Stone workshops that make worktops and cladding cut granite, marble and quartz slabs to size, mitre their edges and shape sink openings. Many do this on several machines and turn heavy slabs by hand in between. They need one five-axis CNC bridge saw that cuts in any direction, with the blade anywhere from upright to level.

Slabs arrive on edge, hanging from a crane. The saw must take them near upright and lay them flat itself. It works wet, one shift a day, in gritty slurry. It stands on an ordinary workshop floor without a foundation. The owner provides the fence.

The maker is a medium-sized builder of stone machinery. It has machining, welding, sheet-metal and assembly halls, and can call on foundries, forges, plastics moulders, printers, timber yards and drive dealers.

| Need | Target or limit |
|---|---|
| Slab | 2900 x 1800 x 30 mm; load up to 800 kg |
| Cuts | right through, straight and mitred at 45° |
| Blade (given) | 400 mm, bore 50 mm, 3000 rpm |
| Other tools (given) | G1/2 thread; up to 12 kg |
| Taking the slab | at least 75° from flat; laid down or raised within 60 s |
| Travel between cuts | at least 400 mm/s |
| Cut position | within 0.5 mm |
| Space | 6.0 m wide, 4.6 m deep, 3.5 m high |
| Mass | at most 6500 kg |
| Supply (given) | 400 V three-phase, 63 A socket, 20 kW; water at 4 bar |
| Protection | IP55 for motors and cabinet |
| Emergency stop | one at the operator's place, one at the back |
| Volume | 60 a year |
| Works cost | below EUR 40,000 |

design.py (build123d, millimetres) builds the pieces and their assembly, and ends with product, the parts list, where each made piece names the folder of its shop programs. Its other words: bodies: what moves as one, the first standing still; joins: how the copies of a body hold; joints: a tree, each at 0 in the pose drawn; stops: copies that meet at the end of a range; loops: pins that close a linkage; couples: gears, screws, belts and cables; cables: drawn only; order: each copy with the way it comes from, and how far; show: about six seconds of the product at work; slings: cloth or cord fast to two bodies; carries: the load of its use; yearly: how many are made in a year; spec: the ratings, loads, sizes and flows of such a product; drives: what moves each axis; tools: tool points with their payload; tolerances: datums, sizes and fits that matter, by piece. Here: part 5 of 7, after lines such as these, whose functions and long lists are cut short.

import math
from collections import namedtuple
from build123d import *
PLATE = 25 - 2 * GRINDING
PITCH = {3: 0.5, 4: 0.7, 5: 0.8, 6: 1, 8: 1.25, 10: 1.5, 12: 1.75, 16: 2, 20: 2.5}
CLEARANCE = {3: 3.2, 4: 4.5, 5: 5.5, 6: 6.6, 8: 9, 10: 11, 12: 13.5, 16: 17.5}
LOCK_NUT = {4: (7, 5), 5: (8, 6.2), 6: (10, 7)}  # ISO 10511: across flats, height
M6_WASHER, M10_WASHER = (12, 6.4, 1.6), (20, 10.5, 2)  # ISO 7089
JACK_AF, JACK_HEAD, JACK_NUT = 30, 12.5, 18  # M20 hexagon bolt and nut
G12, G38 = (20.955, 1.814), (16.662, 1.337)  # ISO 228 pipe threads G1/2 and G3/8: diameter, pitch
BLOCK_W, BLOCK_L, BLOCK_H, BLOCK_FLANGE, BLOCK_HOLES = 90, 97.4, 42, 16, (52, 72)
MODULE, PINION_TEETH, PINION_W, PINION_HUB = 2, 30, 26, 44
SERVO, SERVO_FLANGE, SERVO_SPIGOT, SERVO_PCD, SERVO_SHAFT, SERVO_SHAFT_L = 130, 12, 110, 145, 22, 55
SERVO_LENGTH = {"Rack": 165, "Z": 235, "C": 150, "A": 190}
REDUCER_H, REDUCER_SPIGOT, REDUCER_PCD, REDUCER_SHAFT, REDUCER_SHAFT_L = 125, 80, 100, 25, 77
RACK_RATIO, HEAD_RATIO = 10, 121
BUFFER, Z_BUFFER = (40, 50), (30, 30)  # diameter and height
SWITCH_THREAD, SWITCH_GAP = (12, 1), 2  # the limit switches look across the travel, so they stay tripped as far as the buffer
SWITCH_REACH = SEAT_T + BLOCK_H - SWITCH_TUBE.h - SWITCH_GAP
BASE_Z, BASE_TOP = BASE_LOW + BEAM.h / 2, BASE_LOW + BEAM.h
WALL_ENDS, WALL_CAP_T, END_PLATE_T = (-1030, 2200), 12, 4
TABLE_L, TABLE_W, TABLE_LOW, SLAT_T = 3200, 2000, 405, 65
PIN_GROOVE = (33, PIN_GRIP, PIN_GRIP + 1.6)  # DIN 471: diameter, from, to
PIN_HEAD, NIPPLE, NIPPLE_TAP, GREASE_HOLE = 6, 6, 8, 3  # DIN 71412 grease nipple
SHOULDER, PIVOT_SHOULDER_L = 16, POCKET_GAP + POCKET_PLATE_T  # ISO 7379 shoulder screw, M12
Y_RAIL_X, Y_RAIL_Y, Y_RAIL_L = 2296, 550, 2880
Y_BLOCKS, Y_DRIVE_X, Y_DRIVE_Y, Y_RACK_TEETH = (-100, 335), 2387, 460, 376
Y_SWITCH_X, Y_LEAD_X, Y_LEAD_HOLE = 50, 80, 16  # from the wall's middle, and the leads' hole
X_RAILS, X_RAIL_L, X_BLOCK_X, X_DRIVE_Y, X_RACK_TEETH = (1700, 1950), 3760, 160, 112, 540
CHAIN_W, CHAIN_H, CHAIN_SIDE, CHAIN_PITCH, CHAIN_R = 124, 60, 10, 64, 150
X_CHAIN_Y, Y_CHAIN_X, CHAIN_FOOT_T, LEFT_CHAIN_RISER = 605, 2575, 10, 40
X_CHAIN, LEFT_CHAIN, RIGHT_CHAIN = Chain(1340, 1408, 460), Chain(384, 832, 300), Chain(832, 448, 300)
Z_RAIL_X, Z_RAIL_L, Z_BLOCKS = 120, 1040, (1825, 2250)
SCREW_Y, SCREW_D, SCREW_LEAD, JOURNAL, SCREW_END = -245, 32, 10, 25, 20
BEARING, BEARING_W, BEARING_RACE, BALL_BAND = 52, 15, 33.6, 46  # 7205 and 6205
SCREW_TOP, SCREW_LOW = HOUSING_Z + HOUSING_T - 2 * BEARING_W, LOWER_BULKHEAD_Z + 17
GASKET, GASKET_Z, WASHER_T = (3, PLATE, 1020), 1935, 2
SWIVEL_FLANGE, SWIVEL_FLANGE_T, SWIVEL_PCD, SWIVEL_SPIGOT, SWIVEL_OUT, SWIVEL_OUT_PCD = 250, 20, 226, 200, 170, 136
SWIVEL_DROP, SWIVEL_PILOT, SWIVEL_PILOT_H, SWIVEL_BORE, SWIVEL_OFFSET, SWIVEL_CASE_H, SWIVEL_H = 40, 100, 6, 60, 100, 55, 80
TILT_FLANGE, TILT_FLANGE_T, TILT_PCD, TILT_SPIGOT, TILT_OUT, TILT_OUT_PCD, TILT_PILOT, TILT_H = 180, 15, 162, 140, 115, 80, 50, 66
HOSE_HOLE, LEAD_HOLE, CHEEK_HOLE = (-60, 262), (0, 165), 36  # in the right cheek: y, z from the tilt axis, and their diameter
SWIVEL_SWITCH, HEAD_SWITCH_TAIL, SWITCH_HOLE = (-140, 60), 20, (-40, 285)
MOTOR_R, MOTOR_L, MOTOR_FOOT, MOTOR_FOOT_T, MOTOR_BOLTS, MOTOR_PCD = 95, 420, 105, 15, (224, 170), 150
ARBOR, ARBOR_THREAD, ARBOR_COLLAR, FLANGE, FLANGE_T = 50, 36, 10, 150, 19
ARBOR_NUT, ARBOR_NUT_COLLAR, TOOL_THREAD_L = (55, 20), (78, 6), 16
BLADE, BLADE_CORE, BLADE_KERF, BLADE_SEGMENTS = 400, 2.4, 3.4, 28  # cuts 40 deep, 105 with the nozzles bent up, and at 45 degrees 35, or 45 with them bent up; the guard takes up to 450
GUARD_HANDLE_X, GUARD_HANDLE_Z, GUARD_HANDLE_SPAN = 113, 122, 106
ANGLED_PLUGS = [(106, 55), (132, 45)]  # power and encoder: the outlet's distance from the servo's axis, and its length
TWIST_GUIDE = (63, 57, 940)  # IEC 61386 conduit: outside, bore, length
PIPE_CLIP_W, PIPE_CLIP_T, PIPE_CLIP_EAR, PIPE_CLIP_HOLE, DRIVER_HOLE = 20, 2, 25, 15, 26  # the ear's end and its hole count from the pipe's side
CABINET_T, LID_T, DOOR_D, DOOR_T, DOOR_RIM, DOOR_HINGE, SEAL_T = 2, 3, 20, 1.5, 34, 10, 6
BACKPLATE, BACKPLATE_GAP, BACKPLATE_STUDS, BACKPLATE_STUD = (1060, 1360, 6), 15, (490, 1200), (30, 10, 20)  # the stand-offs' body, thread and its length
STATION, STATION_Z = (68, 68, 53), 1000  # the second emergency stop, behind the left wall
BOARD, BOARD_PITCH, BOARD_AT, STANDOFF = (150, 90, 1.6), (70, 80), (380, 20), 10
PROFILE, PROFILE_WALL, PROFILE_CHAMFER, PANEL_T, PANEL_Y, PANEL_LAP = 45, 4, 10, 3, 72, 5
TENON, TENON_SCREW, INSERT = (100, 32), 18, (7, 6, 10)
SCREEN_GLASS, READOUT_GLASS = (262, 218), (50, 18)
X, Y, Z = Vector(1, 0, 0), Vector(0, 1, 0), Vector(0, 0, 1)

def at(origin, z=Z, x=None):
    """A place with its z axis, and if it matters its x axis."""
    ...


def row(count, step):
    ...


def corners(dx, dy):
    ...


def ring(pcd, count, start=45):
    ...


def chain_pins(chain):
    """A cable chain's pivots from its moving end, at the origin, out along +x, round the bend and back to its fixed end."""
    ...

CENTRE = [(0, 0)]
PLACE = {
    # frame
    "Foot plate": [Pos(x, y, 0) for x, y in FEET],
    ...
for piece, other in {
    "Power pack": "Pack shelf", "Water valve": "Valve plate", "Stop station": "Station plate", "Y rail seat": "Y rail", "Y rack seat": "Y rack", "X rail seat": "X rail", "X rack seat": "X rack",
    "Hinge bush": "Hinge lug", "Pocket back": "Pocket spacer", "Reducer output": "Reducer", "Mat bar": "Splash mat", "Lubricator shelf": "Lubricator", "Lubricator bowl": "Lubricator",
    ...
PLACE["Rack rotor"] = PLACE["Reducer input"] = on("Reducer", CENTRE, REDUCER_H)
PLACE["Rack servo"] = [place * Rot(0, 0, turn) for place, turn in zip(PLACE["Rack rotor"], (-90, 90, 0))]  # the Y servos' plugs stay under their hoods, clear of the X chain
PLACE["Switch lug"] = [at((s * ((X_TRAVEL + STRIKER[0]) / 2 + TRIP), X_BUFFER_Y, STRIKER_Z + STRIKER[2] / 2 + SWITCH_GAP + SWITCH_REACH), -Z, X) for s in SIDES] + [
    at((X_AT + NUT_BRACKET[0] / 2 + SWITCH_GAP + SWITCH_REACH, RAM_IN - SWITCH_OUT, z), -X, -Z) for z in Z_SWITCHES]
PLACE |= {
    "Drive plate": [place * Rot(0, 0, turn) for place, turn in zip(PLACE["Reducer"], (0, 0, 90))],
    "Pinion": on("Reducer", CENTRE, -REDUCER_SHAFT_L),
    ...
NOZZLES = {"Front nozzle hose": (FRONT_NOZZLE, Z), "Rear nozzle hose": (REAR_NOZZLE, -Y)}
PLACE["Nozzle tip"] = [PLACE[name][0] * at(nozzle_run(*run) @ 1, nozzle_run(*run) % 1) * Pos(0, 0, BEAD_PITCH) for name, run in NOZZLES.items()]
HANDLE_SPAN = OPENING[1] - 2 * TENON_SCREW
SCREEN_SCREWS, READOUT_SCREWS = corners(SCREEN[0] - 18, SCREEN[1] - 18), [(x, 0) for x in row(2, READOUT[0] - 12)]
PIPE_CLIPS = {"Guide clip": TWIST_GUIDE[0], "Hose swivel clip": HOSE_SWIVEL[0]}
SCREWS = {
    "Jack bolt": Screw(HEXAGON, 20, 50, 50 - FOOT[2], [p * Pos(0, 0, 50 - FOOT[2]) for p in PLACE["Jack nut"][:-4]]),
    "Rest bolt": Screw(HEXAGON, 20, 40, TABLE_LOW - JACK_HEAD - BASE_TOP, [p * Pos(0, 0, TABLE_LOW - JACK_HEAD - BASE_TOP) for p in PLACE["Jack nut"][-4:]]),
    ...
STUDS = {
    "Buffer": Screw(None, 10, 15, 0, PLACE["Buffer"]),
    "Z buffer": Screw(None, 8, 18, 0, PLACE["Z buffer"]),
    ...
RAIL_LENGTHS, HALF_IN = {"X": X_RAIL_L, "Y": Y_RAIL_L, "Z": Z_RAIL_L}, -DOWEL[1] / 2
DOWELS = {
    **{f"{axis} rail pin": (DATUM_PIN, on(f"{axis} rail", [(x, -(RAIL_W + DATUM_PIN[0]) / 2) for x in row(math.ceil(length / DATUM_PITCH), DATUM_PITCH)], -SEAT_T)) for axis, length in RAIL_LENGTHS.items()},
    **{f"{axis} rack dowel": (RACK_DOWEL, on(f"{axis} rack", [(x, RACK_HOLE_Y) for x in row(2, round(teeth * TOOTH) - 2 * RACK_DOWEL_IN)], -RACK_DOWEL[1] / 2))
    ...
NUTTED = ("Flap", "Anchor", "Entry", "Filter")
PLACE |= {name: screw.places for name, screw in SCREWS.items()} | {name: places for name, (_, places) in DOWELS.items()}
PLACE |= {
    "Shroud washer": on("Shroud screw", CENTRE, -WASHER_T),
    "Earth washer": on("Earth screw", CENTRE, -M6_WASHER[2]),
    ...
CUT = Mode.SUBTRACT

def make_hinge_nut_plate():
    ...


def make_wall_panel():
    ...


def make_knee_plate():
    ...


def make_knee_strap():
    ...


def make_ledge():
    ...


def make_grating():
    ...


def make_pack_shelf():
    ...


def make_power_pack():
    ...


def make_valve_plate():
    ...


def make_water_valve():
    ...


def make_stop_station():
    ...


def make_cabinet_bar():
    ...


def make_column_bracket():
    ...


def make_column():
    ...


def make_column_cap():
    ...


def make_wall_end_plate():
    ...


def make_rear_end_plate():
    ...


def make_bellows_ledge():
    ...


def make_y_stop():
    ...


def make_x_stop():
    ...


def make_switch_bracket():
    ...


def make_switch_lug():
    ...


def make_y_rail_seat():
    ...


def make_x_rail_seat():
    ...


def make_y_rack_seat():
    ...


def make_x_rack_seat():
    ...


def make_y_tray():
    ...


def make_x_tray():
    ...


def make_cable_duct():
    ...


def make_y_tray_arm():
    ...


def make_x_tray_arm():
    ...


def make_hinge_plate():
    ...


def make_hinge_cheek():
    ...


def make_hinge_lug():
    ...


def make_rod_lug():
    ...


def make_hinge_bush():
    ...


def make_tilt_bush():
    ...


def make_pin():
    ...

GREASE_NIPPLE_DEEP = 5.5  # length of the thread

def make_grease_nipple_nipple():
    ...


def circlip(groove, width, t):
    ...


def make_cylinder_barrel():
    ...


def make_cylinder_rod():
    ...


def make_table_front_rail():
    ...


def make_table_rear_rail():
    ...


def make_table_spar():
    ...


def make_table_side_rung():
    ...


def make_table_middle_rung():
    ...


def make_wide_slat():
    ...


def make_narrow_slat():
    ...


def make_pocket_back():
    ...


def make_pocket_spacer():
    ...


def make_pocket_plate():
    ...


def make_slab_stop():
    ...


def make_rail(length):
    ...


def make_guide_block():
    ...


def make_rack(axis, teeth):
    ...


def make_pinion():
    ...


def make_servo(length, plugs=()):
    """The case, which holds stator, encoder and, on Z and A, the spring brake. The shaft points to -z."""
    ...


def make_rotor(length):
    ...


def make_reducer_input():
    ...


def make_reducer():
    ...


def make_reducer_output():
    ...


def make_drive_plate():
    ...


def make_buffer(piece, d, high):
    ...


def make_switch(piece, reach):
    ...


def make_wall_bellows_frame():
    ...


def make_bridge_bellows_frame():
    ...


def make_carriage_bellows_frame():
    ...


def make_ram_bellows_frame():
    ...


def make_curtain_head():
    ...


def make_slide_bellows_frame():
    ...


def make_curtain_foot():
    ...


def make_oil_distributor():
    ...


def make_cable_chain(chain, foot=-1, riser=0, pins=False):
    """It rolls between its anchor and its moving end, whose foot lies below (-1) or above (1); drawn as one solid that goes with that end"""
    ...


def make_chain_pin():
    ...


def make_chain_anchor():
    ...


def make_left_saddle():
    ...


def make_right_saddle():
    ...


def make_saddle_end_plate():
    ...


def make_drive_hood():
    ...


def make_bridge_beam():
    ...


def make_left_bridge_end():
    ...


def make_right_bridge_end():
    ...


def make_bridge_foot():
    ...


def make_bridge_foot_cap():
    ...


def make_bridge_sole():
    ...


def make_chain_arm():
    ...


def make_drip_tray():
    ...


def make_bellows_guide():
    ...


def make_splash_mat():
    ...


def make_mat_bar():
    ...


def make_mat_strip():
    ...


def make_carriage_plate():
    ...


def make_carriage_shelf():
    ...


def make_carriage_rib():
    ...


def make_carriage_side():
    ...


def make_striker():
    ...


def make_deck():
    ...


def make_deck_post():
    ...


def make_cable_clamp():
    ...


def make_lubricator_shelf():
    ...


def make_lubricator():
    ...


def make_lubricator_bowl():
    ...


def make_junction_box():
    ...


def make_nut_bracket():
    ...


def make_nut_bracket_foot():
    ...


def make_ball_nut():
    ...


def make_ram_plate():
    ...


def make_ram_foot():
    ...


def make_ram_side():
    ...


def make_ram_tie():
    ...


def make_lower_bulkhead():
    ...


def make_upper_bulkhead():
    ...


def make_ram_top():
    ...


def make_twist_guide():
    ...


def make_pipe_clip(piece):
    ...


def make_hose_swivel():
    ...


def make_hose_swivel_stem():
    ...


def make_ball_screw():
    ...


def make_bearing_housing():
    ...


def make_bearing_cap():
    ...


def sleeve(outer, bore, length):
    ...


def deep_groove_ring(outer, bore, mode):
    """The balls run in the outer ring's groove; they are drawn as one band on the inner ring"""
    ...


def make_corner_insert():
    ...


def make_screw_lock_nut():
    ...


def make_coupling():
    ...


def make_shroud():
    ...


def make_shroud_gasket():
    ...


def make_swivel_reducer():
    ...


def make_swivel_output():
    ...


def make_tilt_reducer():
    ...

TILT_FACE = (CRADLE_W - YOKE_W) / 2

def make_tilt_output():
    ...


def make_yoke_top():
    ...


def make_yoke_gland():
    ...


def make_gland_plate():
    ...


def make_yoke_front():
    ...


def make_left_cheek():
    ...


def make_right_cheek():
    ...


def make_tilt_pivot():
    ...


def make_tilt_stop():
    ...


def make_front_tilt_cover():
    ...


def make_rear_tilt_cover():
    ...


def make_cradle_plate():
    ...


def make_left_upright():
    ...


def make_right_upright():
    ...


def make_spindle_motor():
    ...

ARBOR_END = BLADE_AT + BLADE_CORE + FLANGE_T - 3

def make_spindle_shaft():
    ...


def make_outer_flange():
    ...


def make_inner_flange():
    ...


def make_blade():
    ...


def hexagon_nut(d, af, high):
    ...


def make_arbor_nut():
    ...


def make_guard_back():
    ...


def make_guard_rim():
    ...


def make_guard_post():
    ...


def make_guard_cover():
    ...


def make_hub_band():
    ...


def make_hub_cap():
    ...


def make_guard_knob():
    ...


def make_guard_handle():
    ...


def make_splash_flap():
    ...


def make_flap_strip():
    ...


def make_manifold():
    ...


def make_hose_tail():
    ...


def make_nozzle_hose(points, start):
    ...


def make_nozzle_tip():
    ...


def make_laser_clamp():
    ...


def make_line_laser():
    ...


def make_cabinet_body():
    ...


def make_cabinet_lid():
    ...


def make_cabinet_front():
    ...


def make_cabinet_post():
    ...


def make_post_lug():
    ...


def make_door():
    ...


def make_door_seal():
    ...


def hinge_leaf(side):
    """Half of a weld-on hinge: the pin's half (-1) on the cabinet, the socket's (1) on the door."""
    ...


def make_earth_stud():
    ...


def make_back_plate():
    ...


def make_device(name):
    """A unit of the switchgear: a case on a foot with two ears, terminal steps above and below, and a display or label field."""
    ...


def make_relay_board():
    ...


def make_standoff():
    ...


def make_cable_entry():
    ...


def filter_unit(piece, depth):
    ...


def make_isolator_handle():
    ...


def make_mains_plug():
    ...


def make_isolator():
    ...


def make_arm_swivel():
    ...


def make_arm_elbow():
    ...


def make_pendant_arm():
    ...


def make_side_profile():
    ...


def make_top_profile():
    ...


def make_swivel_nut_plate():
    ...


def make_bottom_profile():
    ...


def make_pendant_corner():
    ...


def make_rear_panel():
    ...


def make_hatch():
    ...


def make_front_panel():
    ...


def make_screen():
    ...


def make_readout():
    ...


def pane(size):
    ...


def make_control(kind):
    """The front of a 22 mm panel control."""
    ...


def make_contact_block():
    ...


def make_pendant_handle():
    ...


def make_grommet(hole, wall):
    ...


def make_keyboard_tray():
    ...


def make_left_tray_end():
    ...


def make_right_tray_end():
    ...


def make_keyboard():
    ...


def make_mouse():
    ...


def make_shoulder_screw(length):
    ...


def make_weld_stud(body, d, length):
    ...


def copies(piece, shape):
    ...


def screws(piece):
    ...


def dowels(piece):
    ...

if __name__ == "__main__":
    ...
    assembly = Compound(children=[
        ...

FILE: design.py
        *copies("Wall panel", make_wall_panel()),  # Wall panel
        *copies("Knee plate", make_knee_plate()),  # Knee plate
        *copies("Knee strap", make_knee_strap()),  # Knee strap
        *copies("Ledge", make_ledge()),  # Ledge
        *copies("Grating", make_grating()),  # Grating
        *copies("Pack shelf", make_pack_shelf()),  # Pack shelf
        *copies("Valve plate", make_valve_plate()),  # Valve plate
        *copies("Station plate", make_valve_plate()),  # Station plate
        *copies("Stop station", make_stop_station()),  # Stop station
        *copies("Station button", make_control("stop")),  # Station button
        *copies("Cabinet bar", make_cabinet_bar()),  # Cabinet bar
        *copies("Column bracket", make_column_bracket()),  # Column bracket
        *copies("Column", make_column()),  # Column
        *copies("Column cap", make_column_cap()),  # Column cap
        *copies("Wall end plate", make_wall_end_plate()),  # Wall end plate
        *copies("Rear end plate", make_rear_end_plate()),  # Rear end plate
        *copies("Bellows ledge", make_bellows_ledge()),  # Bellows ledge
        *copies("Switch bracket", make_switch_bracket()),  # Switch bracket
        *copies("Switch lug", make_switch_lug()),  # Switch lug
        *copies("Y stop", make_y_stop()),  # Y stop
        *copies("Y rail", make_rail(Y_RAIL_L)),  # Y rail
        *copies("Y rack", make_rack("Y", Y_RACK_TEETH)),  # Y rack
        *copies("Y tray", make_y_tray()),  # Y tray
        *copies("Y tray arm", make_y_tray_arm()),  # Y tray arm
        *copies("Hinge plate", make_hinge_plate()),  # Hinge plate
        *copies("Hinge nut plate", make_hinge_nut_plate()),  # Hinge nut plate
        *copies("Hinge cheek", make_hinge_cheek()),  # Hinge cheek
        *copies("Hinge lug", make_hinge_lug()),  # Hinge lug
        *copies("Rod lug", make_rod_lug()),  # Rod lug
        *copies("Pin", make_pin()),  # Pin
        *copies("Grease nipple", make_grease_nipple_nipple()),  # Grease nipple
        *copies("Cylinder barrel", make_cylinder_barrel()),  # Cylinder barrel
        *copies("Table front rail", make_table_front_rail()),  # Table front rail
        *copies("Table rear rail", make_table_rear_rail()),  # Table rear rail
        *copies("Table spar", make_table_spar()),  # Table spar
        *copies("Table side rung", make_table_side_rung()),  # Table side rung
        *copies("Table middle rung", make_table_middle_rung()),  # Table middle rung
        *copies("Wide slat", make_wide_slat()),  # Wide slat
        *copies("Narrow slat", make_narrow_slat()),  # Narrow slat
        *copies("Pocket spacer", make_pocket_spacer()),  # Pocket spacer
        *copies("Y block", make_guide_block()),  # Y block
        *copies("Left saddle", make_left_saddle()),  # Left saddle
        *copies("Right saddle", make_right_saddle()),  # Right saddle
        *copies("Saddle end plate", make_saddle_end_plate()),  # Saddle end plate
        *copies("Reducer", make_reducer()),  # Reducer
        *copies("Drive hood", make_drive_hood()),  # Drive hood
        *copies("Bridge beam", make_bridge_beam()),  # Bridge beam
        *copies("Left bridge end", make_left_bridge_end()),  # Left bridge end
        *copies("Right bridge end", make_right_bridge_end()),  # Right bridge end
        *copies("Bridge foot", make_bridge_foot()),  # Bridge foot
        *copies("Bridge foot cap", make_bridge_foot_cap()),  # Bridge foot cap
        *copies("Bridge sole", make_bridge_sole()),  # Bridge sole
        *copies("Chain arm", make_chain_arm()),  # Chain arm
        *copies("Drip tray", make_drip_tray()),  # Drip tray
        *copies("Bellows guide", make_bellows_guide()),  # Bellows guide
        *copies("X stop", make_x_stop()),  # X stop
        *copies("X rail", make_rail(X_RAIL_L)),  # X rail
        *copies("X rack", make_rack("X", X_RACK_TEETH)),  # X rack
        *copies("X tray", make_x_tray()),  # X tray
        *copies("Cable duct", make_cable_duct()),  # Cable duct
        *copies("X tray arm", make_x_tray_arm()),  # X tray arm
        *copies("Splash mat", make_splash_mat()),  # Splash mat
        *copies("Bridge bellows frame", make_bridge_bellows_frame()),  # Bridge bellows frame
        *copies("Carriage bellows frame", make_carriage_bellows_frame()),  # Carriage bellows frame
        *copies("Wall bellows frame", make_wall_bellows_frame()),  # Wall bellows frame
        *copies("Saddle bellows frame", make_wall_bellows_frame()),  # Saddle bellows frame
        *copies("X cable chain", make_cable_chain(X_CHAIN, pins=True)),  # X cable chain
        *copies("Left cable chain", make_cable_chain(LEFT_CHAIN, 1, LEFT_CHAIN_RISER)),  # Left cable chain
        *copies("Right cable chain", make_cable_chain(RIGHT_CHAIN)),  # Right cable chain
        *copies("X block", make_guide_block()),  # X block
        *copies("Z block", make_guide_block()),  # Z block
        *copies("Carriage plate", make_carriage_plate()),  # Carriage plate
        *copies("Carriage shelf", make_carriage_shelf()),  # Carriage shelf
        *copies("Carriage rib", make_carriage_rib()),  # Carriage rib
        *copies("Carriage side", make_carriage_side()),  # Carriage side
        *copies("Striker", make_striker()),  # Striker
        *copies("Deck", make_deck()),  # Deck
        *copies("Deck post", make_deck_post()),  # Deck post
        *copies("Lubricator", make_lubricator()),  # Lubricator
        *copies("Junction box", make_junction_box()),  # Junction box
        *copies("Ball nut", make_ball_nut()),  # Ball nut
        *copies("Z rail", make_rail(Z_RAIL_L)),  # Z rail
        *copies("Ram plate", make_ram_plate()),  # Ram plate
        *copies("Ram foot", make_ram_foot()),  # Ram foot
        *copies("Ram side", make_ram_side()),  # Ram side
        *copies("Ram tie", make_ram_tie()),  # Ram tie
        *copies("Lower bulkhead", make_lower_bulkhead()),  # Lower bulkhead
        *copies("Upper bulkhead", make_upper_bulkhead()),  # Upper bulkhead
        *copies("Ram top", make_ram_top()),  # Ram top
        *copies("Ball screw", make_ball_screw()),  # Ball screw
        *copies("Bearing housing", make_bearing_housing()),  # Bearing housing
        *copies("Bearing cap", make_bearing_cap()),  # Bearing cap
        *copies("Thrust bearing inner", sleeve(BEARING_RACE, JOURNAL, BEARING_W)),  # Thrust bearing inner
        *copies("Foot bearing inner", deep_groove_ring(BEARING_RACE, JOURNAL, Mode.ADD)),  # Foot bearing inner
        *copies("Screw circlip", circlip(23.9, 3.5, 1.2)),  # Screw circlip
        *copies("Coupling", make_coupling()),  # Coupling
        *copies("Z rotor", make_rotor(SERVO_LENGTH["Z"])),  # Z rotor
        *copies("Z servo", make_servo(SERVO_LENGTH["Z"])),  # Z servo
        *copies("Shroud gasket", make_shroud_gasket()),  # Shroud gasket
        *copies("Ram bellows frame", make_ram_bellows_frame()),  # Ram bellows frame
        *copies("Slide bellows frame", make_slide_bellows_frame()),  # Slide bellows frame
        *copies("Curtain foot", make_curtain_foot()),  # Curtain foot
        *copies("Curtain head", make_curtain_head()),  # Curtain head
        *copies("Shroud", make_shroud()),  # Shroud
        *copies("C servo", make_servo(SERVO_LENGTH["C"])),  # C servo
        *copies("Yoke top", make_yoke_top()),  # Yoke top
        *copies("Yoke front", make_yoke_front()),  # Yoke front
        *copies("Left cheek", make_left_cheek()),  # Left cheek
        *copies("Right cheek", make_right_cheek()),  # Right cheek
        *copies("Tilt reducer", make_tilt_reducer()),  # Tilt reducer
        *copies("A servo", make_servo(SERVO_LENGTH["A"], ANGLED_PLUGS)),  # A servo
        *copies("Front tilt cover", make_front_tilt_cover()),  # Front tilt cover
        *copies("Cradle plate", make_cradle_plate()),  # Cradle plate
        *copies("Left upright", make_left_upright()),  # Left upright
        *copies("Right upright", make_right_upright()),  # Right upright
        *copies("Tilt stop", make_tilt_stop()),  # Tilt stop
        *copies("Spindle motor", make_spindle_motor()),  # Spindle motor
        *copies("Inner flange", make_inner_flange()),  # Inner flange
        *copies("Blade", make_blade()),  # Blade
        *copies("Outer flange", make_outer_flange()),  # Outer flange
        *copies("Arbor nut", make_arbor_nut()),  # Arbor nut
        *copies("Guard rim", make_guard_rim()),  # Guard rim
        *copies("Guard cover", make_guard_cover()),  # Guard cover
        *copies("Hub band", make_hub_band()),  # Hub band
        *copies("Splash flap", make_splash_flap()),  # Splash flap
        *copies("Manifold", make_manifold()),  # Manifold
        *copies("Laser clamp", make_laser_clamp()),  # Laser clamp
        *copies("Cabinet body", make_cabinet_body()),  # Cabinet body
        *copies("Cabinet lid", make_cabinet_lid()),  # Cabinet lid
        *copies("Cabinet front", make_cabinet_front()),  # Cabinet front
        *copies("Cabinet post", make_cabinet_post()),  # Cabinet post
        *copies("Post lug", make_post_lug()),  # Post lug
        *copies("Door", make_door()),  # Door
        *copies("Door hinge pin", hinge_leaf(-1)),  # Door hinge pin
        *copies("Door hinge socket", hinge_leaf(1)),  # Door hinge socket
        *copies("Earth stud", make_earth_stud()),  # Earth stud
        *copies("Mains plug", make_mains_plug()),  # Mains plug
        *copies("Back plate", make_back_plate()),  # Back plate
        *copies("Relay board", make_relay_board()),  # Relay board
        *copies("Cable entry", make_cable_entry()),  # Cable entry
        *copies("Filter fan", filter_unit("Filter fan", 55)),  # Filter fan
        *copies("Outlet filter", filter_unit("Outlet filter", 15)),  # Outlet filter
        *copies("Isolator handle", make_isolator_handle()),  # Isolator handle
        *copies("Servo drive", make_device("Servo drive")),  # Servo drive
        *copies("Z drive", make_device("Z drive")),  # Z drive
        *copies("Braking resistor", make_device("Braking resistor")),  # Braking resistor
        *copies("Inverter", make_device("Inverter")),  # Inverter
        *copies("Motion controller", make_device("Motion controller")),  # Motion controller
        *copies("Power supply", make_device("Power supply")),  # Power supply
        *copies("Safety relay", make_device("Safety relay")),  # Safety relay
        *copies("Contactor", make_device("Contactor")),  # Contactor
        *copies("Breaker", make_device("Breaker")),  # Breaker
        *copies("Inverter breaker", make_device("Inverter breaker")),  # Inverter breaker
        *copies("Servo breaker", make_device("Servo breaker")),  # Servo breaker
        *copies("Pump starter", make_device("Pump starter")),  # Pump starter
        *copies("Terminal strip", make_device("Terminal strip")),  # Terminal strip
        *copies("Arm swivel", make_arm_swivel()),  # Arm swivel
        *copies("Arm elbow", make_arm_elbow()),  # Arm elbow
        *copies("Side profile", make_side_profile()),  # Side profile
        *copies("Top profile", make_top_profile()),  # Top profile
        *copies("Bottom profile", make_bottom_profile()),  # Bottom profile
        *copies("Pendant corner", make_pendant_corner()),  # Pendant corner
        *copies("Front panel", make_front_panel()),  # Front panel
        *copies("Rear panel", make_rear_panel()),  # Rear panel
        *copies("Hatch", make_hatch()),  # Hatch
        *copies("Swivel nut plate", make_swivel_nut_plate()),  # Swivel nut plate
        *copies("Screen", make_screen()),  # Screen
        *copies("Readout", make_readout()),  # Readout
        *copies("Contact block", make_contact_block()),  # Contact block
        *copies("Selector", make_control("selector")),  # Selector
        *copies("Emergency stop", make_control("stop")),  # Emergency stop
        *copies("Feed knob", make_control("knob")),  # Feed knob
        *copies("Green button", make_control("button")),  # Green button
        *copies("Red button", make_control("button")),  # Red button
        *copies("Yellow button", make_control("button")),  # Yellow button
        *copies("Keyboard tray", make_keyboard_tray()),  # Keyboard tray
        *copies("Keyboard", make_keyboard()),  # Keyboard
        *copies("Mouse", make_mouse()),  # Mouse
        *copies("Power pack", make_power_pack()),  # Power pack
        *copies("Water valve", make_water_valve()),  # Water valve
        *copies("Y rail seat", make_y_rail_seat()),  # Y rail seat
        *copies("Y rack seat", make_y_rack_seat()),  # Y rack seat
        *copies("X rail seat", make_x_rail_seat()),  # X rail seat
        *copies("X rack seat", make_x_rack_seat()),  # X rack seat
        *copies("Hinge bush", make_hinge_bush()),  # Hinge bush
        *copies("Pocket back", make_pocket_back()),  # Pocket back
        *copies("Reducer output", make_reducer_output()),  # Reducer output
        *copies("Mat bar", make_mat_bar()),  # Mat bar
        *copies("Lubricator shelf", make_lubricator_shelf()),  # Lubricator shelf
        *copies("Lubricator bowl", make_lubricator_bowl()),  # Lubricator bowl
        *copies("Nut bracket", make_nut_bracket()),  # Nut bracket
        *copies("Nut bracket foot", make_nut_bracket_foot()),  # Nut bracket foot
        *copies("Oil distributor", make_oil_distributor()),  # Oil distributor
        *copies("Thrust bearing outer", sleeve(BEARING, BEARING_RACE + 0.1, BEARING_W)),  # Thrust bearing outer
        *copies("Foot bearing outer", deep_groove_ring(BEARING, BEARING_RACE + 0.1, CUT)),  # Foot bearing outer
        *copies("Screw lock nut", make_screw_lock_nut()),  # Screw lock nut
        *copies("Swivel reducer", make_swivel_reducer()),  # Swivel reducer
        *copies("Swivel output", make_swivel_output()),  # Swivel output
        *copies("Swivel input", make_reducer_input()),  # Swivel input
        *copies("C rotor", make_rotor(SERVO_LENGTH["C"])),  # C rotor
        *copies("Tilt output", make_tilt_output()),  # Tilt output
        *copies("Tilt input", make_reducer_input()),  # Tilt input
        *copies("A rotor", make_rotor(SERVO_LENGTH["A"])),  # A rotor
        *copies("Rear tilt cover", make_rear_tilt_cover()),  # Rear tilt cover
        *copies("Tilt pivot", make_tilt_pivot()),  # Tilt pivot
        *copies("Tilt bush", make_tilt_bush()),  # Tilt bush
        *copies("Spindle shaft", make_spindle_shaft()),  # Spindle shaft
        *copies("Guard back", make_guard_back()),  # Guard back
        *copies("Line laser", make_line_laser()),  # Line laser
        *copies("Door seal", make_door_seal()),  # Door seal
        *copies("Isolator", make_isolator()),  # Isolator
        *copies("Screen glass", pane(SCREEN_GLASS)),  # Screen glass
        *copies("Readout window", pane(READOUT_GLASS)),  # Readout window
        *copies("Pendant handle", make_pendant_handle()),  # Pendant handle
        *copies("Rack servo", make_servo(SERVO_LENGTH["Rack"])),  # Rack servo
        *copies("Rack rotor", make_rotor(SERVO_LENGTH["Rack"])),  # Rack rotor
        *copies("Reducer input", make_reducer_input()),  # Reducer input
        *copies("Drive plate", make_drive_plate()),  # Drive plate
        *copies("Pinion", make_pinion()),  # Pinion
        *copies("Buffer", make_buffer("Buffer", *BUFFER)),  # Buffer
        *copies("Z buffer", make_buffer("Z buffer", *Z_BUFFER)),  # Z buffer
        *copies("Limit switch", make_switch("Limit switch", SWITCH_REACH)),  # Limit switch
        *copies("Head switch", make_switch("Head switch", HEAD_SWITCH_TAIL)),  # Head switch
        *copies("Table switch", make_switch("Table switch", TABLE_LOW - BASE_TOP - 2 * SWITCH_GAP)),  # Table switch
        *copies("Cable clamp", make_cable_clamp()),  # Cable clamp
        *copies("Twist guide", make_twist_guide()),  # Twist guide
        *copies("Guide clip", make_pipe_clip("Guide clip")),  # Guide clip
        *copies("Hose swivel", make_hose_swivel()),  # Hose swivel
        *copies("Hose swivel stem", make_hose_swivel_stem()),  # Hose swivel stem
        *copies("Hose swivel clip", make_pipe_clip("Hose swivel clip")),  # Hose swivel clip
        *copies("Yoke gland", make_yoke_gland()),  # Yoke gland
        *copies("Gland plate", make_gland_plate()),  # Gland plate
        *copies("Jack nut", hexagon_nut(20, JACK_AF, JACK_NUT)),  # Jack nut
        *copies("Pin circlip", circlip(PIN_GROOVE[0], 4.5, 1.5)),  # Pin circlip
        *copies("Cylinder rod", make_cylinder_rod()),  # Cylinder rod
        *copies("Pocket plate", make_pocket_plate()),  # Pocket plate
        *copies("Slab stop", make_slab_stop()),  # Slab stop
        *copies("Slab stop pivot", make_shoulder_screw(PIVOT_SHOULDER_L)),  # Slab stop pivot
        *copies("Mat strip", make_mat_strip()),  # Mat strip
        *copies("Chain anchor", make_chain_anchor()),  # Chain anchor
        *copies("Chain pin", make_chain_pin()),  # Chain pin
        *copies("Guard post", make_guard_post()),  # Guard post
        *copies("Guard knob", make_guard_knob()),  # Guard knob
        *copies("Guard handle", make_guard_handle()),  # Guard handle
        *copies("Hub cap", make_hub_cap()),  # Hub cap
        *copies("Flap strip", make_flap_strip()),  # Flap strip
        *copies("Hose tail", make_hose_tail()),  # Hose tail
        *copies("Front nozzle hose", make_nozzle_hose(*NOZZLES["Front nozzle hose"])),  # Front nozzle hose
        *copies("Rear nozzle hose", make_nozzle_hose(*NOZZLES["Rear nozzle hose"])),  # Rear nozzle hose
        *copies("Back plate stud", make_weld_stud(*BACKPLATE_STUD)),  # Back plate stud
        *copies("Back plate nut", hexagon_nut(10, 16, 8.4)),  # Back plate nut
        *copies("Standoff", make_standoff()),  # Standoff
        *copies("Pendant arm", make_pendant_arm()),  # Pendant arm
        *copies("Left tray end", make_left_tray_end()),  # Left tray end
        *copies("Right tray end", make_right_tray_end()),  # Right tray end
        *copies("Nozzle tip", make_nozzle_tip()),  # Nozzle tip
        *screws("Jack bolt"),  # Jack bolt
        *screws("Rest bolt"),  # Rest bolt
        *screws("Hinge screw"),  # Hinge screw
        *screws("Slat screw"),  # Slat screw
        *screws("Pack screw"),  # Pack screw
        *screws("Valve screw"),  # Valve screw
        *screws("Wall end screw"),  # Wall end screw
        *screws("Y rail screw"),  # Y rail screw
        *screws("X rail screw"),  # X rail screw
        *screws("Z rail screw"),  # Z rail screw
        *screws("Y rack screw"),  # Y rack screw
        *screws("X rack screw"),  # X rack screw
        *screws("X block screw"),  # X block screw
        *screws("Y block screw"),  # Y block screw
        *screws("Z block screw"),  # Z block screw
        *screws("Rack servo screw"),  # Rack servo screw
        *screws("Z servo screw"),  # Z servo screw
        *screws("C servo screw"),  # C servo screw
        *screws("A servo screw"),  # A servo screw
        *screws("Reducer screw"),  # Reducer screw
        *screws("Drive plate screw"),  # Drive plate screw
        *screws("Pinion screw"),  # Pinion screw
        *screws("Sole screw"),  # Sole screw
        *screws("Saddle end screw"),  # Saddle end screw
        *screws("Hood screw"),  # Hood screw
        *screws("Wall bellows screw"),  # Wall bellows screw
        *screws("Saddle bellows screw"),  # Saddle bellows screw
        *screws("Bridge bellows screw"),  # Bridge bellows screw
        *screws("Carriage bellows screw"),  # Carriage bellows screw
        *screws("Mat bar screw"),  # Mat bar screw
        *screws("Mat screw"),  # Mat screw
        *screws("Y chain screw"),  # Y chain screw
        *screws("X chain screw"),  # X chain screw
        *screws("Anchor screw"),  # Anchor screw
        *screws("Deck screw"),  # Deck screw
        *screws("Clamp screw"),  # Clamp screw
        *screws("Clip screw"),  # Clip screw
        *screws("Gland screw"),  # Gland screw
        *screws("Lubricator screw"),  # Lubricator screw
        *screws("Junction box screw"),  # Junction box screw
        *screws("Nut bracket screw"),  # Nut bracket screw
        *screws("Ball nut screw"),  # Ball nut screw
        *screws("Housing screw"),  # Housing screw
        *screws("Shroud screw"),  # Shroud screw
        *screws("Swivel screw"),  # Swivel screw
        *screws("Yoke screw"),  # Yoke screw
        *screws("Tilt reducer screw"),  # Tilt reducer screw
        *screws("Cradle screw"),  # Cradle screw
        *screws("Tilt pivot screw"),  # Tilt pivot screw
        *screws("Tilt cover screw"),  # Tilt cover screw
        *screws("Motor screw"),  # Motor screw
        *screws("Guard screw"),  # Guard screw
        *screws("Guard handle screw"),  # Guard handle screw
        *screws("Flap screw"),  # Flap screw
        *screws("Manifold screw"),  # Manifold screw
        *screws("Laser clamp screw"),  # Laser clamp screw
        *screws("Laser set screw"),  # Laser set screw
        *screws("Cabinet screw"),  # Cabinet screw
        *screws("Device screw"),  # Device screw
        *screws("Earth screw"),  # Earth screw
        *screws("Board screw"),  # Board screw
        *screws("Entry screw"),  # Entry screw
        *screws("Filter screw"),  # Filter screw
        *screws("Door screw"),  # Door screw
        *screws("Cabinet post screw"),  # Cabinet post screw
        *screws("Column screw"),  # Column screw
        *screws("Pendant screw"),  # Pendant screw
        *screws("Hatch screw"),  # Hatch screw
        *screws("Arm screw"),  # Arm screw
        *screws("Corner screw"),  # Corner screw
        *screws("Pendant handle screw"),  # Pendant handle screw
        *screws("Instrument screw"),  # Instrument screw
        *screws("Tray screw"),  # Tray screw
        *screws("Station screw"),  # Station screw
        *screws("Y stop screw"),  # Y stop screw
        *screws("Switch bracket screw"),  # Switch bracket screw
        *screws("Ram bellows screw"),  # Ram bellows screw
        *screws("Slide bellows screw"),  # Slide bellows screw
        *screws("Distributor screw"),  # Distributor screw
        *screws("Swivel dog"),  # Swivel dog
        *dowels("X rail pin"),  # X rail pin
        *dowels("Y rail pin"),  # Y rail pin
        *dowels("Z rail pin"),  # Z rail pin
        *dowels("Z block pin"),  # Z block pin
        *dowels("X rack dowel"),  # X rack dowel
        *dowels("Y rack dowel"),  # Y rack dowel
        *dowels("Sole dowel"),  # Sole dowel
        *dowels("Swivel dowel"),  # Swivel dowel
        *dowels("Yoke dowel"),  # Yoke dowel
        *dowels("Tilt dowel"),  # Tilt dowel
        *dowels("Cradle dowel"),  # Cradle dowel
        *dowels("Motor dowel"),  # Motor dowel
        *copies("Shroud washer", sleeve(18, 6.4, WASHER_T)),  # Shroud washer
        *copies("Earth washer", sleeve(*M6_WASHER)),  # Earth washer
        *copies("Tray washer", sleeve(*M6_WASHER)),  # Tray washer
        *copies("Door washer", sleeve(*M6_WASHER)),  # Door washer
        *copies("Drive plate washer", sleeve(*M10_WASHER)),  # Drive plate washer
        *copies("Door boss", sleeve(28, CLEARANCE[6], DOOR_D)),  # Door boss
        *copies("Flap nut", hexagon_nut(4, *LOCK_NUT[4])),  # Flap nut
        *copies("Anchor nut", hexagon_nut(6, *LOCK_NUT[6])),  # Anchor nut
        *copies("Entry nut", hexagon_nut(5, *LOCK_NUT[5])),  # Entry nut
        *copies("Filter nut", hexagon_nut(4, *LOCK_NUT[4])),  # Filter nut
        *copies("Door nut", hexagon_nut(6, 10, 6)),  # Door nut
        *copies("Corner insert", make_corner_insert()),  # Corner insert
        *copies("Cheek grommet", make_grommet(CHEEK_HOLE, PLATE)),  # Cheek grommet
        *copies("Pendant grommet", make_grommet(25, PROFILE)),  # Pendant grommet
        *copies("Lead grommet", make_grommet(Y_LEAD_HOLE, END_PLATE_T)),  # Lead grommet
    ])


# ================================================================ pieces
PAINT, STEEL, STAINLESS = "#dedfd6 paint", "mild steel S235", "stainless steel 304"


def made(material, finish, *pieces):
    return {name: {"folder": name.lower().replace(" ", "_"), "material": material, "finish": finish} for name in pieces}


def bought(what, finish, grams=None, material="steel", threads=()):
    return {"bought": what, "finish": finish, "material": material} | ({"grams": grams} if grams else {}) | ({"threads": threads} if threads else {})


def thread(d, z0, z1, points=CENTRE, male=False, pitch=None, place=Location()):
    spot = lambda x, y, z: list((place * Pos(x, y, z)).position)
    return [{"male": male, "d": d, "pitch": pitch or PITCH[d], "from": spot(x, y, z0), "to": spot(x, y, z1)} for x, y in points]


def stud(piece, pitch=None):
    _, d, length, grip, _ = STUDS[piece]
    return thread(d, -grip, -length, male=True, pitch=pitch)


def servo_threads(z, x=0):
    return thread(8, z, z - 16, ring(SERVO_PCD, 4), place=Pos(x, 0))


def cable_chain(chain, foot, riser=0):
    end = thread(8, -riser, CHAIN_FOOT_T - riser, [(0, y) for y in row(2, 70)], place=at((0, foot * CHAIN_H / 2, 0), -foot * Y, X))
    links = len(chain_pins(chain)) - 1
    return bought(f"cable chain 45 x 100, R{CHAIN_R}, {links} links", "black plastic", 150 * links, "PA6-GF30", end)


SERVOS = {  # name and grams of the frame
    "Rack": ("AC servo motor 130 flange, 400 V 1.3 kW 8.3 N m 1500 rpm, IP55, absolute encoder", 5600),
    "Z": ("AC servo motor 130 flange, 400 V 1.8 kW 11.5 N m 1500 rpm, IP55, absolute encoder, 24 V brake 19.6 N m", 8800),
    "C": ("AC servo motor 130 flange, 400 V 1 kW 4.8 N m 2000 rpm, IP55, absolute encoder", 4600),
    "A": ("AC servo motor 130 flange, 400 V 1 kW 4.8 N m 2000 rpm, IP55, absolute encoder, 24 V brake 8 N m", 6200),
}
SWITCHGEAR = {
    "Servo drive": ("servo drive 400 V 1.5 kW, 5.4 A, 14 A peak, safe torque off, brake output, built-in braking resistor", 2200),
    "Z drive": ("servo drive 400 V 2 kW, 8.4 A, 20 A peak, safe torque off, brake output, built-in braking resistor", 2700),
    "Inverter": ("frequency inverter 400 V 15 kW 32 A, with heat sink and fan, braking chopper, safe torque off", 6500),
    "Motion controller": ("CNC motion controller, 6 axes, 24 V 20 W, 32 inputs, 16 outputs", 1300),
    "Power supply": ("power supply 400 V to 24 V 10 A 240 W, fused", 1000),
    "Safety relay": ("safety relay, two channels, 24 V, with instant and delayed 6 A contacts", 300),
    "Contactor": ("contactor 3 poles 400 V 65 A, 24 V coil", 900),
    "Breaker": ("circuit breaker 3 poles 400 V 63 A", 700),
    "Inverter breaker": ("circuit breaker 3 poles 400 V 40 A", 360),
    "Servo breaker": ("circuit breaker 3 poles 400 V 25 A", 360),
    "Pump starter": ("motor starter 400 V 4 to 6.3 A, with short-circuit and overload trips, 24 V coil", 750),
    "Terminal strip": ("terminal strip, 26 double-deck terminals, 52 ways, with earth bar", 900),
}
RACK_SET = "rack and pinion set, module 2, 30 teeth, hardened and ground"

PLANETARY = f"planetary reducer 115, {RACK_RATIO}:1, 140 N m, low backlash"
SWIVEL = f"cycloidal reducer, hollow shaft, {HEAD_RATIO}:1, 490 N m, with main bearings and lip seal"
TILT = f"cycloidal reducer, {HEAD_RATIO}:1, 412 N m, with main bearings and lip seal"
WATER_SWIVEL = "in-line hose swivel for water, 10 bar, ball bearings, tails with crimped ferrules for 16 mm hose"
BALL_SCREW = f"ball screw and nut 32 x 10, thread {SCREW_TOP - SCREW_LOW} long, 47.1 kN"
CYLINDER = "hydraulic cylinder 80/45 x 500, double acting, 35 mm eyes, 180 bar, with flanged-on dual counterbalance valve"
SAW_MOTOR = "saw spindle motor 400 V 11 kW 35 N m 3000 rpm, IP55, with thermistor"
OILER = "central lubricator, 24 V 20 W pump, 1 litre, with level switch"
ARM_JOINT = "support arm swivel with elbow for 60 x 80 tube, with friction brake and stops"
DOOR_HINGE_UNIT = "weld-on lift-off hinge 14 x 80 with ribs"
SCREEN_UNIT, READOUT_UNIT = "panel computer with touch screen, 32 inputs, analogue input and fieldbus, 24 V 40 W", "LED panel meter 24 V 2 W"
CONTROL_NECK = thread(22, 0, -14, male=True, pitch=1)
NOZZLE_UNIT = "jointed coolant hose 1/2 inch with nozzle, G3/8"
WET_SCREWS = ("Valve screw", "Station screw", "Ram bellows screw", "Flap screw", "Slat screw", "Mat screw", "Guard screw", "Guard handle screw", "Manifold screw", "Laser clamp screw", "Tilt cover screw", "Shroud screw", "Gland screw")
STOP_STATION = "emergency stop station 68 x 68, 40 mm head, 2 NC, 24 V, IP65"
SHORT_GRIPS = [name for name, screw in SCREWS.items() if screw.grip < screw.d and name != "Earth screw"]
LOCKS = {
    **dict.fromkeys((*SHORT_GRIPS, "Motor screw", "Cradle screw", "Yoke screw", "Housing screw"), ", thread lock"),
    **dict.fromkeys(("Lubricator screw", "Station screw", "Device screw", "Board screw", "Instrument screw", "Guard handle screw", "Laser set screw"), ", nylon patch"),  # by plastics, or set again
}

PIECES = {
    **made(
        STEEL, PAINT,
        "Foot plate", "Post", "Middle leg", "Front beam", "Rear beam", "Tie beam", "Cylinder beam", "Base lug", "Top beam", "Top beam cap", "Gusset", "Wall panel",
        "Knee plate", "Knee strap", "Ledge", "Pack shelf", "Valve plate", "Cabinet bar", "Column bracket", "Column", "Column cap", "Y stop", "Y tray", "Y tray arm",
        "Bellows ledge", "Switch bracket", "Switch lug", "Cable duct", "Nut bracket foot",
        "Hinge plate", "Hinge nut plate", "Hinge cheek", "Hinge lug", "Rod lug", "Table front rail", "Table rear rail", "Table spar", "Table side rung", "Table middle rung",
        "Pocket back", "Pocket spacer", "Pocket plate", "Y rail seat", "Y rack seat", "X rail seat", "X rack seat",
        "Left saddle", "Right saddle", "Saddle end plate", "Drive plate", "Drive hood", "Bridge beam", "Left bridge end", "Right bridge end", "Bridge foot", "Bridge foot cap",
        "Bridge sole", "Chain arm", "Drip tray", "Bellows guide", "X stop", "X tray", "X tray arm",
        "Carriage plate", "Carriage shelf", "Carriage rib", "Carriage side", "Striker", "Deck", "Deck post", "Lubricator shelf", "Nut bracket",
        "Ram plate", "Ram foot", "Ram side", "Ram tie", "Lower bulkhead", "Upper bulkhead", "Ram top",
        "Yoke top", "Yoke front", "Left cheek", "Right cheek", "Front tilt cover", "Rear tilt cover", "Cradle plate", "Left upright", "Right upright",
        "Cabinet body", "Cabinet lid", "Cabinet front", "Cabinet post", "Post lug", "Door", "Pendant arm",
    ),
    **made("structural steel S355", PAINT, "Slab stop"),
    "Station plate": {"folder": "valve_plate", "material": STEEL, "finish": PAINT},
    **made(STEEL, "#55554f paint", "Mat bar", "Mat strip"),
    **made(STEEL, "zinc steel", "Back plate", "Swivel nut plate"),
    **made(STEEL, "black paint", "Bridge bellows frame", "Carriage bellows frame", "Wall bellows frame", "Ram bellows frame", "Slide bellows frame", "Curtain foot", "Curtain head"),
    "Saddle bellows frame": {"folder": "wall_bellows_frame", "material": STEEL, "finish": "black paint"},
    **made("steel C45", "zinc steel", "Pin", "Tilt pivot", "Tilt stop"),
    **made("steel C45", "blackened steel", "Bearing housing", "Bearing cap"),
    **made("phosphor bronze", "bronze", "Hinge bush", "Tilt bush"),
    **made(STAINLESS, "stainless steel", "Wall end plate", "Rear end plate", "Inner flange", "Outer flange", "Guard back", "Guard rim", "Guard post", "Guard cover", "Hub band", "Hub cap", "Flap strip"),
    **made("aluminium 6061-T6", "aluminium", "Manifold", "Laser clamp"),
    **made("aluminium 6063-T6", "aluminium", "Side profile", "Top profile", "Bottom profile", "Keyboard tray"),
    **made("aluminium 5052-H32", "#e9e9da paint", "Front panel", "Rear panel", "Hatch"),
    **made("PA12", "black plastic", "Pendant corner", "Left tray end", "Right tray end"),
    **made("ABS", "#d81f2a plastic", "Shroud"),
    **made("pine", "pine", "Wide slat", "Narrow slat"),
    **made("rubber EPDM", "#55554f rubber", "Splash mat"),
    **made("rubber EPDM", "black rubber", "Shroud gasket"),
    **made("rubber NR", "#4a2420 rubber", "Splash flap"),
    **made("FR4", "green", "Relay board"),
    **made("rubber EPDM", "black rubber", "Yoke gland"),
    **made(STAINLESS, "stainless steel", "Gland plate"),
    **{name: {"bought": f"{screw.standard} M{screw.d}x{screw.length}" + " A2" * (name in WET_SCREWS) + LOCKS.get(name, "")} for name, screw in SCREWS.items()},
    **{name: {"bought": "ISO2338 {}x{}".format(*size)} for name, (size, _) in DOWELS.items()},
    "Jack nut": {"bought": "ISO4032 M20"},
    "Back plate nut": {"bought": "ISO4032 M10"},
    "Back plate stud": bought("weld-on stand-off {1} x {0} with M{2}x{3} stud".format(BACKPLATE_GAP, *BACKPLATE_STUD), "bright steel", threads=thread(*BACKPLATE_STUD[1:], 0, male=True)),
    "Grease nipple": bought("grease nipple M6, DIN 71412 A, straight", "zinc steel", 3.1, "zinc steel", thread(NIPPLE, -GREASE_NIPPLE_DEEP, 0, male=True)),
    **{f"{what} nut": {"bought": f"ISO10511 M{SCREWS[what + ' screw'].d} stainless"} for what in NUTTED},
    "Door nut": bought("hexagon weld nut M6", "bright steel", threads=thread(6, 0, 6)),
    "Door washer": bought("sealing washer for M6, nylon", "white plastic", material="PA6"),
    "Tray washer": {"bought": "ISO7089 M6"},
    "Drive plate washer": {"bought": "ISO7089 M10"},
    "Earth washer": bought("earth ring lug M6 with serrated lock washer", "brass", material="brass"),  # lug and washer are drawn as one ring
    "Earth stud": bought("earth weld stud M6 with ring lug, lock washer and nut", "zinc steel"),
    "Door boss": bought("weld-on spacer sleeve 28 x 6.6 x 20", PAINT),
    "Corner insert": {"bought": f"INSERT M{INSERT[1]}x{INSERT[2]}"},
    "Shroud washer": bought("EPDM washer 6.4 x 18 x 2", "black rubber", material="rubber EPDM"),
    "Cheek grommet": bought("rubber grommet sleeve 36 x 24 with cable tie", "black rubber", material="rubber EPDM"),  # the tie, which takes the pull off plugs and hose tail, is left out
    "Pendant grommet": bought("rubber grommet sleeve 25 x 45", "black rubber", material="rubber EPDM"),
    "Lead grommet": bought("rubber grommet sleeve 16 x 4", "black rubber", material="rubber EPDM"),
    # guides and drives
    **{f"{axis} rail": bought(f"profile rail 30, {length} long", "ground steel", round(4.47 * length), "bearing steel") for axis, length in RAIL_LENGTHS.items()},
    **{f"{axis} block": bought("profile rail carriage 30, flanged, 38.7 kN", "ground steel", 1090, "bearing steel", thread(10, BLOCK_H, BLOCK_H - BLOCK_FLANGE, corners(*BLOCK_HOLES))) for axis in "XYZ"},
    **{f"{axis} servo": bought(name, "black paint", grams, "aluminium") for axis, (name, grams) in SERVOS.items()},
    **{f"{axis} rotor": bought(name, "bright steel", 2200) for axis, (name, _) in SERVOS.items()},
    "X rack": bought(RACK_SET, "blackened steel"),
    "Y rack": bought(RACK_SET, "blackened steel"),
    "Pinion": bought(RACK_SET, "blackened steel", threads=thread(8, 25, REDUCER_SHAFT / 2, place=at((0, 0, (PINION_W + PINION_HUB) / 2), -X))),
    "Reducer": bought(PLANETARY, "grey steel", 5200, threads=thread(10, 0, 22, ring(REDUCER_PCD, 4)) + servo_threads(REDUCER_H)),
    "Reducer input": bought(PLANETARY, "bright steel", 350),
    "Reducer output": bought(PLANETARY, "bright steel", 2000),
    "Swivel reducer": bought(SWIVEL, "grey steel", 9000, threads=servo_threads(SWIVEL_H, SWIVEL_OFFSET)),
    "Swivel input": bought(SWIVEL, "bright steel", 350),
    "Swivel output": bought(SWIVEL, "bright steel", 8000, threads=thread(12, -SWIVEL_DROP, 25 - SWIVEL_DROP, ring(SWIVEL_OUT_PCD, 8))),
    "Tilt reducer": bought(TILT, "grey steel", 6000, threads=servo_threads(TILT_H)),
    "Tilt input": bought(TILT, "bright steel", 350),
    "Tilt output": bought(TILT, "bright steel", 3200, threads=thread(10, TILT_FACE, TILT_FACE + 24, ring(TILT_OUT_PCD, 6, 0))),
    "Ball screw": bought(BALL_SCREW, "bright steel", 4200, "bearing steel", thread(JOURNAL, 2 * BEARING_W + 20, 2 * BEARING_W - 1, male=True, pitch=1.5)),
    "Ball nut": bought(BALL_SCREW, "grey steel", 935, "bearing steel"),
    **{f"Thrust bearing {race}": bought("angular contact ball bearing 7205, 25 x 52 x 15", "ground steel", 65, "bearing steel") for race in ("inner", "outer")},
    **{f"Foot bearing {race}": bought("deep groove ball bearing 6205-2RS, 25 x 52 x 15", "ground steel", 65, "bearing steel") for race in ("inner", "outer")},
    "Screw lock nut": bought("precision lock nut M25x1.5", "blackened steel", threads=thread(JOURNAL, 0, 16, pitch=1.5)),
    "Screw circlip": bought("shaft circlip DIN 471 25 x 1.2, groove 23.9 x 1.3", "blackened steel", material="spring steel") | {"flexible": True},
    "Pin circlip": bought("shaft circlip DIN 471 35 x 1.5, groove 33 x 1.6", "blackened steel", material="spring steel") | {"flexible": True},
    "Coupling": bought("disc coupling 56 x 72, keyed clamp hubs 20 and 22, 50 N m", "aluminium", 420, "aluminium"),
    "Buffer": bought("cellular polyurethane buffer 40 x 50, M10 stud", "black rubber", 70, "rubber", stud("Buffer")),
    "Z buffer": bought("polyurethane buffer 30 x 30, M8 stud", "black rubber", 40, "rubber", stud("Z buffer")),
    "Limit switch": bought("inductive proximity switch M12, short, 24 V, 4 mm range, IP67", "nickel", 25, "brass", stud("Limit switch", SWITCH_THREAD[1])),
    "Head switch": bought("inductive proximity switch M12, 24 V, 4 mm range, IP67", "nickel", 30, "brass", stud("Head switch", SWITCH_THREAD[1])),
    "Table switch": bought("inductive proximity switch M12, 24 V, 8 mm range, IP67", "nickel", 30, "brass", stud("Table switch", SWITCH_THREAD[1])),
    # table and services
    "Cylinder barrel": bought(CYLINDER, "grey paint", 17700),
    "Cylinder rod": bought(CYLINDER, "chrome", 11061),
    "Power pack": bought("hydraulic power pack 400 V 2.2 kW, motor IP55, 160 bar, 6 l/min, with 24 V 4/3 valve and relief valve set to 110 bar", "grey paint", 48000),
    "Water valve": bought("water solenoid valve G1/2, 24 V 8 W, with pressure switch", "brass", 900, "brass"),
    "Grating": bought("steel floor grating 30 x 100 mesh, 550 x 1400, hot-dip galvanised", "zinc steel"),
    "Slab stop pivot": bought(f"shoulder screw 16 x {PIVOT_SHOULDER_L}, M12, ISO 7379, 12.9, zinc flake, thread lock", "zinc steel", threads=stud("Slab stop pivot")),
    **{f"Folding bellows {which}": bought(f"folding bellows of coated fabric, {which}", "#151515 fabric", grams, "fabric")
       for which, grams in (("X left", 7000), ("X right", 7000), ("Y front", 2500), ("Y rear", 2500), ("Z", 450), ("Z side", 40))},
    "X cable chain": cable_chain(X_CHAIN, -1),
    "Left cable chain": cable_chain(LEFT_CHAIN, 1, LEFT_CHAIN_RISER),
    "Right cable chain": cable_chain(RIGHT_CHAIN, -1),
    "Chain pin": bought("cable chain link pin 20", "#d9cf8a plastic", 3, "acetal (POM)"),
    "Cable clamp": bought("cable clamp 96 x 36 with rubber insert, for strain relief", "black plastic", 70, "PA6"),
    "Twist guide": bought("rigid cable conduit {} x {}, {} long, IEC 61386, smooth bore, rounded mouths".format(*TWIST_GUIDE), "grey plastic", material="PVC"),
    **{clip: bought(f"two-hole pipe clip {d}, strip {PIPE_CLIP_W} x {PIPE_CLIP_T}", "zinc steel") for clip, d in PIPE_CLIPS.items()},
    "Hose swivel": bought(WATER_SWIVEL, "stainless steel", material=STAINLESS),
    "Hose swivel stem": bought(WATER_SWIVEL, "stainless steel", material=STAINLESS),
    "Chain anchor": bought("cable chain end bracket", "zinc steel"),
    "Lubricator": bought(OILER, "#d6a040 plastic", 1600, "ABS"),
    "Lubricator bowl": bought(OILER, "#4a3512 plastic", 250, "PC"),
    "Oil distributor": bought("oil distributor with 5 metering valves for 4 mm tube, spare ports plugged", "brass", 250, "brass"),
    "Junction box": bought("sensor junction box, 10 x M12 and trunk socket, 24 V, IP67", "#e4e4de plastic", 400, "PBT-GF30", thread(5, 0, 9, [(x, 0) for x in (-20, 0)])),
    # spindle and guard
    "Spindle motor": bought(SAW_MOTOR, "#3a3c3e paint", 52000, "cast iron", thread(8, 0, -16, ring(MOTOR_PCD, 4))),
    "Spindle shaft": bought(SAW_MOTOR, "bright steel", 18000, threads=thread(ARBOR_THREAD, ARBOR_END + 25, ARBOR_END, male=True, pitch=3) + thread(
        G12[0], ARBOR_END + 25, ARBOR_END + 25 - TOOL_THREAD_L, pitch=G12[1])),
    "Arbor nut": bought("hexagon collar nut M36x3, left hand", "stainless steel", material=STAINLESS, threads=thread(ARBOR_THREAD, 0, 20, pitch=3)),  # the cut tightens it; the thread is listed without its hand
    "Blade": bought(f"segmented diamond saw blade {BLADE} x {ARBOR}", "grey steel"),
    "Guard knob": bought("seven-lobe knob 40 with M8x16 stud", "#d8404a plastic", 35, "PA6", stud("Guard knob")),
    "Guard handle": bought("bridge handle 106, M6 inserts", "black plastic", 60, "PA6", thread(6, 0, 12, [(0, y) for y in row(2, GUARD_HANDLE_SPAN)])),
    "Hose tail": bought("hose fitting G1/2 with crimped ferrule, for 16 mm hose", "stainless steel", material=STAINLESS, threads=thread(G12[0], 0, -7, male=True, pitch=G12[1])),
    **{name: bought(NOZZLE_UNIT, "#1f2470 plastic", 60, "acetal (POM)", thread(G38[0], 0, -7, male=True, pitch=G38[1], place=at((0, 0, 0), start))) for name, (_, start) in NOZZLES.items()},
    "Nozzle tip": bought(NOZZLE_UNIT, "#f0a050 plastic", 8, "acetal (POM)"),
    "Line laser": bought("line laser 24 V 1 W, class 2M, IP67", "stainless steel", 180, "aluminium"),
    # cabinet and pendant
    **{name: bought(what, "dark grey plastic", grams, "PC-ABS V0") for name, (what, grams) in SWITCHGEAR.items()},
    "Braking resistor": bought("braking resistor 40 ohm 500 W, aluminium case, with thermal switch", "aluminium", 1200, "aluminium"),
    "Stop station": bought(STOP_STATION, "yellow plastic", 160, "PC", thread(22, STATION[2], STATION[2] - 15, pitch=1)),
    "Station button": bought(STOP_STATION, "red plastic", 45, "PA6", CONTROL_NECK),
    "Door hinge pin": bought(DOOR_HINGE_UNIT, PAINT),
    "Door hinge socket": bought(DOOR_HINGE_UNIT, PAINT),
    "Door seal": bought(f"self-adhesive EPDM foam seal 10 x {SEAL_T}", "black rubber", 35, "foam"),
    "Standoff": bought("hexagon standoff M3 x 10, male and female", "brass", material="brass", threads=stud("Standoff") + thread(3, STANDOFF, STANDOFF - 6)),
    "Cable entry": bought("cable entry frame with grommets and strain relief, IP55", "black plastic", 250, "PA6"),
    "Filter fan": bought("filter fan 204, 24 V 18 W, 160 m3/h, IP55", "light grey plastic", 500, "ABS"),
    "Outlet filter": bought("outlet filter 204, IP55", "light grey plastic", 150, "ABS"),
    "Isolator": bought("main switch 3 poles 400 V 63 A", "dark grey plastic", 400, "PA6", thread(22, -CABINET_T, -16, pitch=1)),
    "Isolator handle": bought("lockable handle for the main switch", "red plastic", 80, "PA6", CONTROL_NECK),
    "Mains plug": bought("mains plug IEC 60309, 400 V 63 A, 3P + N + PE", "red plastic", 750, "PA6"),
    "Arm swivel": bought(ARM_JOINT, PAINT, material="aluminium"),
    "Arm elbow": bought(ARM_JOINT, PAINT, material="aluminium"),
    "Pendant handle": bought(f"tubular handle 20 x {HANDLE_SPAN}", "aluminium", 300, "aluminium"),
    "Screen": bought(SCREEN_UNIT, "black plastic", 3200, "aluminium", thread(4, 0, 8.5, SCREEN_SCREWS)),
    "Screen glass": bought(SCREEN_UNIT, "#c9d0e2 plastic", 280, "glass"),
    "Readout": bought(READOUT_UNIT, "black plastic", 90, "ABS", thread(4, 0, 8.5, READOUT_SCREWS)),
    "Readout window": bought(READOUT_UNIT, "#e03848 plastic", 3, "acrylic"),
    "Selector": bought("selector head 22 mm, 3 positions", "black plastic", 30, "PA6", CONTROL_NECK),
    "Emergency stop": bought("emergency stop head 22 mm, 40 mm mushroom, twist release", "red plastic", 45, "PA6", CONTROL_NECK),
    "Feed knob": bought("feed override knob 22 mm", "black plastic", 35, "PA6", CONTROL_NECK),
    **{f"{colour} button": bought(f"push button head 22 mm, {colour.lower()}", f"{colour.lower()} plastic", 25, "PA6", CONTROL_NECK) for colour in ("Green", "Red", "Yellow")},
    "Contact block": bought("contact block 24 V with ring nut, for 22 mm heads", "dark grey plastic", 35, "PA6", thread(22, -PANEL_T, -15, pitch=1)),
    "Keyboard": bought("compact wireless keyboard, sealed", "white plastic", 400, "ABS"),
    "Mouse": bought("wireless mouse", "white plastic", 80, "ABS"),
}


# ================================================================ bodies and joins
def each(*pieces):
    """The names of all copies of the pieces; a name that has its number stands for that copy alone."""
    return [name for piece in pieces for name in ([f"{piece}-{k + 1}" for k in range(len(PLACE[piece]))] if piece in PLACE else [piece])]


def some(piece, first, last):
    return each(piece)[first - 1:last]


def place_of(copy):
    piece, number = copy.rsplit("-", 1)
    return PLACE[piece][int(number) - 1]


def joined(how, hosts, *pieces):
    """Joins each copy of the pieces to the nearest of the hosts."""
    hosts = each(hosts) if isinstance(hosts, str) else each(*hosts)
    return [[copy, min(hosts, key=lambda host: (place_of(host).position - place_of(copy).position).length), how] for copy in each(*pieces)]


def rack_drive(k):
    """What stands still in the left (1), right (2) or carriage's (3) rack drive."""
    return [f"{piece}-{k}" for piece in ("Drive plate", "Reducer", "Rack servo")] + [
        screw for piece in ("Reducer screw", "Drive plate washer", "Drive plate screw", "Rack servo screw") for screw in some(piece, 4 * k - 3, 4 * k)]


RACK_DRIVES = [(1, "left", "Y", "bridge", "Y rack-1", -1), (2, "right", "Y", "bridge", "Y rack-2", 1), (3, "X", "X", "carriage", "X rack-1", -1)]  # copy, name, axis, body, rack, sense
HANDS = [(1, "left"), (2, "right")]
DOOR_LOCKS = {f"door screw {k}": copy for k, copy in enumerate(each("Door screw"), 1)}
